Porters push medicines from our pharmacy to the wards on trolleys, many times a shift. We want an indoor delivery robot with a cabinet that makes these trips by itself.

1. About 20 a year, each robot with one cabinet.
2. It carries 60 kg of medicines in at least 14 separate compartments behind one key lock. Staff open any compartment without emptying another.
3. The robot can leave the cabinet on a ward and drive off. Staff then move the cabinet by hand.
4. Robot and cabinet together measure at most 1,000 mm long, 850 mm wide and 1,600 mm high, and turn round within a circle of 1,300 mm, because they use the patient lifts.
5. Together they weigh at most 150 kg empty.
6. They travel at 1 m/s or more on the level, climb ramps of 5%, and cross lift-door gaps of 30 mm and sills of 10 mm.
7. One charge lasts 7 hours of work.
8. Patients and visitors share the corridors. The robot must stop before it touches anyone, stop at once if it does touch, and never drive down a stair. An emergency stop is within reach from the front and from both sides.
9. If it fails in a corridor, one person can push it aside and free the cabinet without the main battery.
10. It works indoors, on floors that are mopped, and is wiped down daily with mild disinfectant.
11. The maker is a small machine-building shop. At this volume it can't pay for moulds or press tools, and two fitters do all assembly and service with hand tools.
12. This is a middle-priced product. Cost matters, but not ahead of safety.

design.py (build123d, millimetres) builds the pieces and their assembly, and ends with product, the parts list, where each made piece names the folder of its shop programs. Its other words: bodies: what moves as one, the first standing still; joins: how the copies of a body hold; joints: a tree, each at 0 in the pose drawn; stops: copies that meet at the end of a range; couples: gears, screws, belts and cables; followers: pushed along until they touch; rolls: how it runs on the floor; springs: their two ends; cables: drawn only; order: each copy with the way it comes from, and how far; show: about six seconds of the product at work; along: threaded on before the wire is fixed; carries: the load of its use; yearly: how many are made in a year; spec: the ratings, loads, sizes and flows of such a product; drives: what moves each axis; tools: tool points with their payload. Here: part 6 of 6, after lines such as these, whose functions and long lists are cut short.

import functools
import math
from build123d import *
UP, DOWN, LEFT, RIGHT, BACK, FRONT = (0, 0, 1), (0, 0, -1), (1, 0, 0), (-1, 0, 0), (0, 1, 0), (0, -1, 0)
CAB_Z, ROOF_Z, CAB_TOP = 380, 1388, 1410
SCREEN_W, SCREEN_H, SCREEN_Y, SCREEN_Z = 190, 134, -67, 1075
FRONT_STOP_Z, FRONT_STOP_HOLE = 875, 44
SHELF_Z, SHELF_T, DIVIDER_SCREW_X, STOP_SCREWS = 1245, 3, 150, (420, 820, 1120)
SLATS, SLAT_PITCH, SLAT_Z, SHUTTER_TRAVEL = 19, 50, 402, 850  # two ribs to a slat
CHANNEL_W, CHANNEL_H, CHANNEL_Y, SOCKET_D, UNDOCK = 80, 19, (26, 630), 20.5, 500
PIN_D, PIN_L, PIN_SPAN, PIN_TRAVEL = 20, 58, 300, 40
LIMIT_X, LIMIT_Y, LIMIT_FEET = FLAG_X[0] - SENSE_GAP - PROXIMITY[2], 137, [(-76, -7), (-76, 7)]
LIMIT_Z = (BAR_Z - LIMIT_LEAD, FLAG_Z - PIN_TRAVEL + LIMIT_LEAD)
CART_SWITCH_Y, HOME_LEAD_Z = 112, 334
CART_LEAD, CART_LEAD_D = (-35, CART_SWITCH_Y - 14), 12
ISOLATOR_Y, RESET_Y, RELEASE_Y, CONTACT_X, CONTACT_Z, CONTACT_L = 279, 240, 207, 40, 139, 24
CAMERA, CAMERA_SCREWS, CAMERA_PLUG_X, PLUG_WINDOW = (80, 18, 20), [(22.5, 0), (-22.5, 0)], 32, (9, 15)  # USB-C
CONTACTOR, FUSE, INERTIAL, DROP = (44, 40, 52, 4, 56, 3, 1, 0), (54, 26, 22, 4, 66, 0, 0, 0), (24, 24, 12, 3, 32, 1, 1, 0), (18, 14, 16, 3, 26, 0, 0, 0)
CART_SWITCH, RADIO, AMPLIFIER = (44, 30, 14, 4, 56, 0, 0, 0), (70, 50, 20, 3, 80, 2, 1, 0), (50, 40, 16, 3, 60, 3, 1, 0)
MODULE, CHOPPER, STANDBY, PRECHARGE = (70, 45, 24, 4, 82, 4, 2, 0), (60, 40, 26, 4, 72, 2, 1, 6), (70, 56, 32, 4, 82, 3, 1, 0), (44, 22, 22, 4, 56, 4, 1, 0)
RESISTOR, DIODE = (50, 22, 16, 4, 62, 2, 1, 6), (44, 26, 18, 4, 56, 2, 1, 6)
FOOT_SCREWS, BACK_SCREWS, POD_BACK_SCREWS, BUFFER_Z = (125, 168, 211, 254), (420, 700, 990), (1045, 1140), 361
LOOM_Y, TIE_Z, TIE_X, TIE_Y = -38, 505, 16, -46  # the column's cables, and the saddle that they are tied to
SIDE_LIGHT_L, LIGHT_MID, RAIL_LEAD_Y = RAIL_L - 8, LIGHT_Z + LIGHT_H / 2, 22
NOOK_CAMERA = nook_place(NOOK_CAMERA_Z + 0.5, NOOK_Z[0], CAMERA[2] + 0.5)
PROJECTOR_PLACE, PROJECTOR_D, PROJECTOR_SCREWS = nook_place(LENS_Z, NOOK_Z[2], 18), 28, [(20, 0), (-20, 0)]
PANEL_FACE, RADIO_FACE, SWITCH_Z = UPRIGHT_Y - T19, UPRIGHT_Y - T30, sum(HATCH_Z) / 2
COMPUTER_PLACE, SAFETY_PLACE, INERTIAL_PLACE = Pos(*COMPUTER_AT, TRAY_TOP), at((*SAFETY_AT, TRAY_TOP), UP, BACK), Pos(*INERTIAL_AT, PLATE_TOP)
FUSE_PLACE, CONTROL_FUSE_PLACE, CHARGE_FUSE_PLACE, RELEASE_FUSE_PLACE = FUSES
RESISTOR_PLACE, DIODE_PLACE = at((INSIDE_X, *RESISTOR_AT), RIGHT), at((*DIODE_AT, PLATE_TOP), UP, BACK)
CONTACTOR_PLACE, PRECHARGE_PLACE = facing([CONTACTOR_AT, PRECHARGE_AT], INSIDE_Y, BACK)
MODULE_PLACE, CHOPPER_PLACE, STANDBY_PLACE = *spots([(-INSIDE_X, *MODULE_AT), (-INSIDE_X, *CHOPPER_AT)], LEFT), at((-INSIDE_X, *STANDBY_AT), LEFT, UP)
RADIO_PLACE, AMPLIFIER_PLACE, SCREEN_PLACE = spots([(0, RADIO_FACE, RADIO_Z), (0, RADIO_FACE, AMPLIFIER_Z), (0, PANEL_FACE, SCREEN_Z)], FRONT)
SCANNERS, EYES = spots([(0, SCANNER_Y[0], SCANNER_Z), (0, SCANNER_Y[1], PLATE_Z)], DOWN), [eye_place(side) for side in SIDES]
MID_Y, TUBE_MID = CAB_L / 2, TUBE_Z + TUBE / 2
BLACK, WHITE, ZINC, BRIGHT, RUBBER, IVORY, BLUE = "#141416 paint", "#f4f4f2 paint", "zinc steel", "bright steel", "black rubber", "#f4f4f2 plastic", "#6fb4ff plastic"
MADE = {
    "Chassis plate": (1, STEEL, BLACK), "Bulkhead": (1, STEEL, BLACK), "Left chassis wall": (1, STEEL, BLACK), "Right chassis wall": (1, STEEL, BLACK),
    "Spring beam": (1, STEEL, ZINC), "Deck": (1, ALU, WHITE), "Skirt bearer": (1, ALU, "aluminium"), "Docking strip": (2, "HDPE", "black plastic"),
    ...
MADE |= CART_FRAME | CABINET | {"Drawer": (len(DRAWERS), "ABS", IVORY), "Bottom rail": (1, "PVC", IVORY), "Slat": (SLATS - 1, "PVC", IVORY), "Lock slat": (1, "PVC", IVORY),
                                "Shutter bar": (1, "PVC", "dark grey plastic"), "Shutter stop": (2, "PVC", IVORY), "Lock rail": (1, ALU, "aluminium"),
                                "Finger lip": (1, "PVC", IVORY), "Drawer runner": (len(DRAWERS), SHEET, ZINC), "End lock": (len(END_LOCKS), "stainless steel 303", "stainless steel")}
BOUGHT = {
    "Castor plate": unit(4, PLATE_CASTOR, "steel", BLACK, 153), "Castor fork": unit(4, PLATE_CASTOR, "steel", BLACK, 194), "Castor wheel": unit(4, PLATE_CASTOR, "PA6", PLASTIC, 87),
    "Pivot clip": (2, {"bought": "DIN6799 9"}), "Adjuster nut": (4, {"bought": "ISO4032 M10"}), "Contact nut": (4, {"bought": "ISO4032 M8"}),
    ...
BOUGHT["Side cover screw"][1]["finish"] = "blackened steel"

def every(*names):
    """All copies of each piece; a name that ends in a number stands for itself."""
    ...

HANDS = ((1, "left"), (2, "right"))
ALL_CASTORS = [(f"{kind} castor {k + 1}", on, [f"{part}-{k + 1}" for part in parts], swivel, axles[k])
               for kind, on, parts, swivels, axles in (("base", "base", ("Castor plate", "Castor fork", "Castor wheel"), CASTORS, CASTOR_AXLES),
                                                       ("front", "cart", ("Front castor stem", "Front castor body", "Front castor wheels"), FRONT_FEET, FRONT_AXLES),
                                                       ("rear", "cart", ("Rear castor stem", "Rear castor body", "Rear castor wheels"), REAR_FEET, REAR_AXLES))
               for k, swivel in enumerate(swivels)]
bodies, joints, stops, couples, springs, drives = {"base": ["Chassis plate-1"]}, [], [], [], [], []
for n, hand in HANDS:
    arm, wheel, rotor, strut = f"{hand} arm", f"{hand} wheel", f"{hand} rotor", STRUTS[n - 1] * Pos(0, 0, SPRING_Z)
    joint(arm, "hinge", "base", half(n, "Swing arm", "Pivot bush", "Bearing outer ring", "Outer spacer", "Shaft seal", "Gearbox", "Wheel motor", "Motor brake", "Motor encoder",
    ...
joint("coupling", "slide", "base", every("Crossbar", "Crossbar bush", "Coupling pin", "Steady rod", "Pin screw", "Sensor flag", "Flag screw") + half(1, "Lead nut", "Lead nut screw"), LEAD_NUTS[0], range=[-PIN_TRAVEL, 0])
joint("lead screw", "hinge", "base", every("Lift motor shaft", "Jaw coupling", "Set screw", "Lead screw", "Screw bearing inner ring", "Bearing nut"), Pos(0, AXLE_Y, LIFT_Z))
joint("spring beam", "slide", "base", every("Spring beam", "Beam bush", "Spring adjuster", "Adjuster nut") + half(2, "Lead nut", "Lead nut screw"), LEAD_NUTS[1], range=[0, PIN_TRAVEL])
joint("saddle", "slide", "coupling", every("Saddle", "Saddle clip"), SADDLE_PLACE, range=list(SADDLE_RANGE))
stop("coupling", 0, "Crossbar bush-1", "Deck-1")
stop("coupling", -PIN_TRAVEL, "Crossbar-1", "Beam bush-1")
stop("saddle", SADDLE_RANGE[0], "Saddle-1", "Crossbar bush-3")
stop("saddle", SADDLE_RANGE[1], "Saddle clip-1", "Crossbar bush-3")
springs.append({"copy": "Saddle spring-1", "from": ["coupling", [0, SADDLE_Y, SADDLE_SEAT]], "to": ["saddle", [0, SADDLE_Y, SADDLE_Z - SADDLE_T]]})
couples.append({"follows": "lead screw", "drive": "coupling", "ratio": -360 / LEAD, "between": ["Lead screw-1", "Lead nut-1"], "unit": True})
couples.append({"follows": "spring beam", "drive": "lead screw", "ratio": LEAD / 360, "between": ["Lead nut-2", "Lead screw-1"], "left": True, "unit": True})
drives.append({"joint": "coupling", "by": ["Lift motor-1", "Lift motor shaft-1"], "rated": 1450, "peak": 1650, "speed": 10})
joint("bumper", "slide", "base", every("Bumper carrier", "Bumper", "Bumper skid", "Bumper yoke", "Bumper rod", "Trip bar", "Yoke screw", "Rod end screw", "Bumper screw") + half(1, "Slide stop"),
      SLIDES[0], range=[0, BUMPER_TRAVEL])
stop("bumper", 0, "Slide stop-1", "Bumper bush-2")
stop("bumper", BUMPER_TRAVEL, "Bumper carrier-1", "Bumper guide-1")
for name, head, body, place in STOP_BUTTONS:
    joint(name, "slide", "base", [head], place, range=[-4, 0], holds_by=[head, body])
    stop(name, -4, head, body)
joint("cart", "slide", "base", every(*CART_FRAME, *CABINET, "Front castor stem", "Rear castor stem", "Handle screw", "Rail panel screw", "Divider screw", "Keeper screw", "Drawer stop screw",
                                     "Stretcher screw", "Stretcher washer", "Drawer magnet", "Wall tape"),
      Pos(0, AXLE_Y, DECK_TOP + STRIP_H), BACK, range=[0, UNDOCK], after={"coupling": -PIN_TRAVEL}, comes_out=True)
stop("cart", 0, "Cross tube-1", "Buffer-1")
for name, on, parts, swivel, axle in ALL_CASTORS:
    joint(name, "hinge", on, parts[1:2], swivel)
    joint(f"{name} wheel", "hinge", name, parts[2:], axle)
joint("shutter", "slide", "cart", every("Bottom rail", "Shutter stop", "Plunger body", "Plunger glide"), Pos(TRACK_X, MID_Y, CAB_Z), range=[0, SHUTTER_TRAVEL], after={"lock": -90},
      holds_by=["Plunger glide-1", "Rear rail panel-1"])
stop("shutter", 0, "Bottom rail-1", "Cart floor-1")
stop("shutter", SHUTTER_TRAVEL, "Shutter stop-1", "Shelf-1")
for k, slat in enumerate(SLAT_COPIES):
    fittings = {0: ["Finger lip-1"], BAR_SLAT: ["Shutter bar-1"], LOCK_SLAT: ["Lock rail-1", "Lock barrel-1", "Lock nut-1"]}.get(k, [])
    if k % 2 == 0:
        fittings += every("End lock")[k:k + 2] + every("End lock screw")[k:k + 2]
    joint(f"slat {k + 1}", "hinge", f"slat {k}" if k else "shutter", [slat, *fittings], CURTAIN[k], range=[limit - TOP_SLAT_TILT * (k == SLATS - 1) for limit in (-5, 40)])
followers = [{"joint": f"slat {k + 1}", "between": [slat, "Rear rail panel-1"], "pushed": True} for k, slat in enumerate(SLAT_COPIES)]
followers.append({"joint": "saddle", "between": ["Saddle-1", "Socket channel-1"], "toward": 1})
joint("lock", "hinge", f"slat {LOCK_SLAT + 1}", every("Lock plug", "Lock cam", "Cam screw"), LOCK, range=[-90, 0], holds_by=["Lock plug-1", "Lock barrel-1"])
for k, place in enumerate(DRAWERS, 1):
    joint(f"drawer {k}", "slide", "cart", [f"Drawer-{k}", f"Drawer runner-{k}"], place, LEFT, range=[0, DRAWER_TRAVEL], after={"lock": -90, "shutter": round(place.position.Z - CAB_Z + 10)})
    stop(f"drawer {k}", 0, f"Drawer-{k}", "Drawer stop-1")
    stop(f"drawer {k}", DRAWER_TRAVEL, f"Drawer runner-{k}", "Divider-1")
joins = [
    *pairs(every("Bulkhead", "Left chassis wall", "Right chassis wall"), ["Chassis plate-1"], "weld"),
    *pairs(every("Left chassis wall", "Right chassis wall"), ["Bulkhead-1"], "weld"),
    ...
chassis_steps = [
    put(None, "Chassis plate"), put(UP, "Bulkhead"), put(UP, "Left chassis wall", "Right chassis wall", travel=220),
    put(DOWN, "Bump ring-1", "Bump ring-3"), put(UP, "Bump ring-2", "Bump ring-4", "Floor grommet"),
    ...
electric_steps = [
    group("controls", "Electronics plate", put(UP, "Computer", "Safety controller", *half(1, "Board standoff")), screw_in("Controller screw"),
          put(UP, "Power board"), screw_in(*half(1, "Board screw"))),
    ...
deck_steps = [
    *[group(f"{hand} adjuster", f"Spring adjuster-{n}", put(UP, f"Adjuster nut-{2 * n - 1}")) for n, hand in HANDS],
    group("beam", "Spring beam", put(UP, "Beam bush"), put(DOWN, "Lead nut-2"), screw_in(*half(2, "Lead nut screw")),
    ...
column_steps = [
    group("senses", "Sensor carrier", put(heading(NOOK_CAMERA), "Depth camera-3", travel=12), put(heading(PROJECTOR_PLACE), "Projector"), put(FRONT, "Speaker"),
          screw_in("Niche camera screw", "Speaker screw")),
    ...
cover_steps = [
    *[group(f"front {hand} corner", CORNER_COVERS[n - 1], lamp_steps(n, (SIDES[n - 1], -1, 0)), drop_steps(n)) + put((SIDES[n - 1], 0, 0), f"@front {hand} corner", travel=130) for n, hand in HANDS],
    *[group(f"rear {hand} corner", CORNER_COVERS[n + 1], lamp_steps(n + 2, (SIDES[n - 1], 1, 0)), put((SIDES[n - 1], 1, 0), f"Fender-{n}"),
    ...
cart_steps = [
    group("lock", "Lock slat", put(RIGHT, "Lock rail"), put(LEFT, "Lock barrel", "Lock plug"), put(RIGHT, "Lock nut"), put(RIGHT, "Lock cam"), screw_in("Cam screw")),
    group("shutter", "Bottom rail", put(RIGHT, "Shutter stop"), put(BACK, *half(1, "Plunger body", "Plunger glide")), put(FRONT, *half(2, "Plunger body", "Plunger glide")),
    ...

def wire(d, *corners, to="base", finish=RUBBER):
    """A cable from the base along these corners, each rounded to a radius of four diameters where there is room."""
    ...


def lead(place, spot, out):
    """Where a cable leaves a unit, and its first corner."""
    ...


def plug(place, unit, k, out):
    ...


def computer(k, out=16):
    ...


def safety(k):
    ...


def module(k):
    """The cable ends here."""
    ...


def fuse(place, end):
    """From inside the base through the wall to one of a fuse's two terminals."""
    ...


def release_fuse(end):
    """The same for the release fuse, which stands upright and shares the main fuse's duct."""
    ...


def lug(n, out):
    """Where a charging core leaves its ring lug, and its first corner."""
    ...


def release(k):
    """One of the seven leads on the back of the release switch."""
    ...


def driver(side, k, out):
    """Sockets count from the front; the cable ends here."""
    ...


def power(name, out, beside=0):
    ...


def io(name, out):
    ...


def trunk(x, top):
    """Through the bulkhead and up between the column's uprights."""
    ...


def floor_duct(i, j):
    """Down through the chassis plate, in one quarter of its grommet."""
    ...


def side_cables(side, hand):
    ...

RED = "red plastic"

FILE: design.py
# Battery rail: LiFePO4 pack, 25.6 V, 50 A fuse, isolator; 18 A rated and 44 A peak.
# Charging rail: 29 V, 20 A, 4 mm2, from the left contact through an ideal diode and a 30 A fuse to the pack's charge port, and back to the right contact.
#   The diode keeps the contacts dead off the dock. The computer reads the pack over CAN, and has the port switched on only at the dock.
# Drive rail: battery rail through the contactor to both drivers, 6 mm2, 20 A peak each, and through a 5 A tap to the IO board's bridge for the lift motor (3.2 A at most).
#   The precharge relay fills the rail before the contactor closes, and the brake chopper takes what the motors feed back.
#   Each driver has a cable to its motor, its brake (24 V, 0.4 A) and its encoder (5 V).
# Power board: battery rail through a 7.5 A fuse, 4.5 A. Its branches: 24 V 2 A safety controller; 24 V 1 A scanners, by way of that controller's terminals;
#   24 V 3 A IO board and the standby pack's charger; 24 V 3 A computer, which draws 1.6 A with its USB loads; 12 V 1 A touchscreen, radio and projector.
# Safety controller: reads five stop buttons, the three on the column in series, reset button, release switch, two bumper sensors, the front drop sensors, both scanners and the contactor's mirror contact;
#   its module reads the rear drop sensors, the flank sensors and each driver's encoder echo. A stop has two channels: the contactor cuts all three drives,
#   and the module's STO lines block the drivers and cut their brakes' current. A welded contact bars the reset.
# Standby rail: 25.6 V from a pack of its own, 7.5 A fuse, to the release switch; it needs neither the main battery nor its fuses.
#   Turned one way the key stays put, and holds both brakes open for pushing: 0.8 A, for 45 minutes. That current passes the front stop button's third contact,
#   by way of the safety controller's terminals, so that whoever pushes can close the brakes at the handles.
#   Held the other way, it takes the lift motor off the bridge and runs the pins down through a 3 A fuse of their own and 10 ohm: stalled on the stop, 2.1 A and 1.4 Nm.
#   Off its middle, the key's fourth pole opens an input of the safety controller, which keeps all drives off until the key is back and reset is pressed.
# IO board: drives the lift motor, three blue strips and four corner lamps; reads two coupling sensors, the cart sensor and the home sensor.
#   The robot moves a cart only while PINS_UP is on, and docks or leaves only while PINS_DOWN is on; neither (part way, or a broken lead) or both is a fault.
#   The home sensor sees the cart only within 5 of the buffers, where the pins find their holes.
# Computer: CAN to the IO board, both drivers and the battery; Ethernet to scanners, safety controller and radio; USB, 5 V, to cameras, inertial sensor, touchscreen and amplifier.
# Red and black cables of the battery, drive and charging rails are single cores; every other cable carries its own return.
# On each board, leads that would do harm if swapped have plugs of different series: VH for the fused 24 V branches, XH for sensors and lights, PH for CAN,
#   Mini-Fit for the battery and drive rails, single-row Micro-Fit for 12 V, dual-row Micro-Fit for the lift motor.
# Each cable ends in a keyed plug or a lug, and those to the deck have a loop for lifting it off; only their way is drawn
cables = [
    wire(5, (120, 267, 250), (120, 245, 250), (148, 228, 250), (148, 130, 240), *fuse(FUSE_PLACE, 1), finish=RED),
    wire(5, *fuse(FUSE_PLACE, -1)[::-1], (168, 180, 198), (168, ISOLATOR_Y - 21, 198), finish=RED),
    wire(5, (175, 280, 235), (175, 280, 264), (150, 250, 264), (150, 90, 264), *plug(CONTACTOR_PLACE, CONTACTOR, 2, 28)[::-1], finish=RED),
    wire(5, *plug(CONTACTOR_PLACE, CONTACTOR, 1, 22), (144, 90, 285), *driver(1, 1, 22), finish=RED),
    wire(5, *plug(CONTACTOR_PLACE, CONTACTOR, 0, 25), (90, 110, 230), (-135, 110, 230), *driver(-1, 1, 22), finish=RED),
    wire(5, (110, 267, 250), (110, 240, 250), (145, 222, 257), (145, 136, 252), *driver(1, 2, 23)),
    wire(5, (95, 280, 246), (-145, 280, 246), (-145, 136, 252), *driver(-1, 2, 23)),
    *[wire(4, *driver(-1, 1 + k, 16)[::-1], (-152, 190, 232 - 6 * k), *plug(CHOPPER_PLACE, CHOPPER, 1 - k, 18)[::-1], finish=finish) for k, finish in enumerate((RED, RUBBER))],
    *[wire(3, *plug(CONTACTOR_PLACE, CONTACTOR, k, 13), *plug(PRECHARGE_PLACE, PRECHARGE, k + 1, 43)[::-1], finish=RED) for k in (1, 2)],
    wire(3, *safety(7), (60, 20, 244), *plug(PRECHARGE_PLACE, PRECHARGE, 0, 16)[::-1]),
    wire(4, *plug(PRECHARGE_PLACE, PRECHARGE, 1, 24), (-30, 28, 288), *io("DRIVE IN", 28)[::-1]),
    wire(5, (180, ISOLATOR_Y - 21, 197), (180, 175, 190), (164, 130, 180), *fuse(CONTROL_FUSE_PLACE, 1), finish=RED),
    wire(3, *fuse(CONTROL_FUSE_PLACE, -1)[::-1], *power("BATTERY", 21, -2)[::-1], finish=RED),
    wire(3, (103, 267, 254), (103, 234, 254), (142, 222, 248), (142, 108, 248), *power("BATTERY", 70, 2)[::-1]),
    wire(3, *power("IO", 30, 3), (60, 104, 196), (-140, 104, 196), *plug(STANDBY_PLACE, STANDBY, 0, 16)[::-1]),
    wire(3, *release(2), (154, 114, 208), (-140, 114, 208), *plug(STANDBY_PLACE, STANDBY, 1, 20)[::-1]),
    wire(3, *plug(STANDBY_PLACE, STANDBY, 2, 24), (-130, 106, 218), (130, 106, 218), *release_fuse(-1)),
    wire(3, *release_fuse(1)[::-1], *plug(RESISTOR_PLACE, RESISTOR, 0, 14)[::-1]),
    wire(3, *plug(RESISTOR_PLACE, RESISTOR, 1, 18), (156, 100, 220), *release(5)[::-1]),
    wire(4, *release(6), (147, 106, 224), (70, 78, 238), *safety(12)[::-1]),  # interlock, and the brakes' loop to the front stop button
    wire(4, *lug(0, 100), *plug(DIODE_PLACE, DIODE, 1, 22)[::-1], finish=RED),
    wire(4, *plug(DIODE_PLACE, DIODE, 0, 26), (160, 330, 166), *fuse(CHARGE_FUSE_PLACE, -1), finish=RED),
    wire(4, *fuse(CHARGE_FUSE_PLACE, 1)[::-1], (155, 378, 178), (155, 378, 249), (120, 378, 249), finish=RED),
    wire(4, *lug(1, 90), (40, 378, 249), (95, 378, 249)),
    wire(3, (-121, 263, 248), (-121, 246, 248), (-147, 226, 240), (-147, 104, 240), *computer(0, 46)[::-1]),
    wire(4, *power("SAFETY", 20), (60, 47, 215), (50, 47, 238), *safety(10)[::-1]),
    wire(4, *power("SCANNERS", 20), (60, 26, 215), (50, 26, 238), *safety(8)[::-1]),
    wire(4, *power("IO", 18), (45, -8, 175), (-30, -8, 180), (-34, 34, 184), *io("24V IN", 40)[::-1]),
    wire(4, *power("COMPUTER", 16), (40, 104, 165), (-30, 104, 190), *computer(6)[::-1]),

    wire(4, *safety(7), (60, 16, 238), (100, 8, 255), (126, 8, 255)),  # coil and mirror contact
    wire(4, *safety(3), (-50, 60, 244), (-146, 108, 190), *module(4)),
    wire(3, (174, RESET_Y, SWITCH_Z), (159, RESET_Y, SWITCH_Z), (159, 220, 227), (159, 112, 227), (60, 68, 238), *safety(12)[::-1]),
    wire(3, *computer(0, 40), (-150, 118, 250), *driver(-1, 0, 19)),
    wire(3, *computer(1, 45), (-90, 116, 222), (100, 116, 222), (144, 118, 250), *driver(1, 0, 25)),
    wire(3, *computer(2, 62), *io("CAN", 30)[::-1]),
    wire(4, *computer(5, 62), (-45, 47, 238), *safety(3)[::-1]),
    wire(4, *computer(4, 24), (-60, 116, 185), *floor_duct(-1, 1), (-25.5, 166, 80), (-25.5, 240, 80), (-4, 300, 85), (-4, 366, 85)),
    wire(4, *safety(5), (-40, 68, 238), (-40, 112, 170), *floor_duct(1, 1), (-25.5, 162, 86), (-25.5, 240, 86), (4, 300, 85), (4, 366, 85)),
    wire(3, *computer(3, 14), (-95, 115, 180), (-29, 140, 135), (-29, 228, 135), *plug(INERTIAL_PLACE, INERTIAL, 0, 18)[::-1]),
    wire(3, *io("COUPLING MOTOR", 45), (-48, 110, 202), (150, 110, 202), *release(3)[::-1]),
    wire(3, *release(4), (146, 116, 170), (29, 116, 135), (29, 171, 125), (15, 185, 125)),
    *[wire(3, *io(name, 40), (-50, 98, z), (LIMIT_X + 4, 112, z), (LIMIT_X + 4, LIMIT_Y - 14, z)) for name, z in zip(("PINS_UP", "PINS_DOWN"), LIMIT_Z)],
    wire(3, *io("CART_OVER", 50), (-62, CART_LEAD[1], 285), (*CART_LEAD, 285), (*CART_LEAD, 324), (-15, CART_LEAD[1], 324)),
    wire(3, *io("CART_HOME", 16), (8, 16, 277), (8, -34, 277), (0, -34, HOME_LEAD_Z), (0, -14, HOME_LEAD_Z), (0, -14, BUFFER_Z - 15)),
    *[wire(3, *computer(k, 14), (-34, -5, z - 6), (x, -5, z), (x, -42, z), *last) for k, x, z, last in (
        (13, -4, 191, [(-34, -48, 165), (-40, -61, 122), (-25, -61, 122)]), (12, -4, 199, lead(EYES[1], (CAMERA_PLUG_X, 0, 0), -22)[::-1]), (11, 4, 199, lead(EYES[0], (-CAMERA_PLUG_X, 0, 0), -22)[::-1]))],
    wire(3, *safety(1), (-30, -6, 238), (4, -6, 191), (4, -42, 191), (34, -48, 165), (40, -61, 122), (25, -61, 122)),
    wire(2.5, *io("FRONT STRIP", 20), (-8, 18, 277), (-8, -35, 277), (-14, -52, 294), (-20, -75, 294), (-20, -95, LIGHT_MID), (-20, -116.8, LIGHT_MID)),
    wire(4, *computer(10, 50), *trunk(-17.5, 305), *lead(NOOK_CAMERA, (-CAMERA_PLUG_X, 0, 0), -46)[::-1]),
    wire(4, *computer(9, 58), *trunk(-12.5, SCREEN_Z), (-12.5, PANEL_FACE, SCREEN_Z)),
    wire(4, *computer(8, 66), *trunk(-7.5, 600), (-5, LOOM_Y, 665), (-5, -91, 665), *plug(RADIO_PLACE, RADIO, 0, 14)[::-1]),
    wire(3, *computer(7, 74), *trunk(-2.5, 600), (-1, LOOM_Y, 659), (-1, -87, 659), *plug(AMPLIFIER_PLACE, AMPLIFIER, 1, 14)[::-1]),
    wire(4, *safety(0), *trunk(2.5, 760), (0, -54, 820), (0, -54, FRONT_STOP_Z - 9.5)),
    wire(3, *power("COLUMN", 50, -3), *trunk(7.5, 600), (6, LOOM_Y, 664), (6, -91, 664), *plug(RADIO_PLACE, RADIO, 1, 14)[::-1]),
    wire(3, *power("COLUMN", 55), *trunk(12.5, SCREEN_Z), (12.5, PANEL_FACE, SCREEN_Z)),
    wire(3, *power("COLUMN", 60, 3), *trunk(17.5, 380), *lead(PROJECTOR_PLACE, (0, 0, -34), -30)[::-1]),
    *side_cables(1, "left"), *side_cables(-1, "right"),
]

PAYLOAD = 60  # kg

product = {
    "name": "Hospital delivery robot with cabinet cart",
    "yearly": 20,
    "pieces": {**{name: {"folder": name.lower().replace(" ", "_"), "material": material, "finish": finish} for name, (_, material, finish) in MADE.items()},
               **{name: entry for name, (_, entry) in BOUGHT.items()}},
    "bodies": bodies, "joins": joins, "joints": joints, "stops": stops, "couples": couples, "followers": followers, "springs": springs, "drives": drives,
    "rolls": {"along": list(FRONT), "wheels": [[f"{hand} wheel", f"Tyre-{n}"] for n, hand in HANDS] + [[f"{name} wheel", parts[2]] for name, _, parts, *_ in ALL_CASTORS]},
    "cables": cables,
    "order": sum(chassis_steps + electric_steps + column_steps + cover_steps + deck_steps + cart_steps, []),
    "show": [{"move": {"roll": 400}, "seconds": 1.5}, {"move": {"lock": -90}, "seconds": 0.4}, {"move": {"shutter": SHUTTER_TRAVEL}, "seconds": 1.5},
             {"move": {"drawer 11": 280, "drawer 6": 220}, "seconds": 0.8}, {"move": {"drawer 11": 0, "drawer 6": 0}, "seconds": 0.8},
             {"move": {"coupling": -PIN_TRAVEL}, "seconds": 4}, {"move": {"roll": 400 + UNDOCK, "cart": UNDOCK}, "seconds": 1.5}],
    "carries": [{"on": every("Drawer"), "newtons": round(9.81 * PAYLOAD)}],
    "tools": [{"on": "Divider-1", "at": [0, MID_Y, (CAB_Z + SHELF_Z) / 2], "payload_kg": PAYLOAD}],  # amid the sixteen drawers, which all run in the divider
    "spec": {"size": [870, 700, CAB_TOP], "grams": 120000, "volts": 25.6, "watts": 150, "run_hours": 7},
}
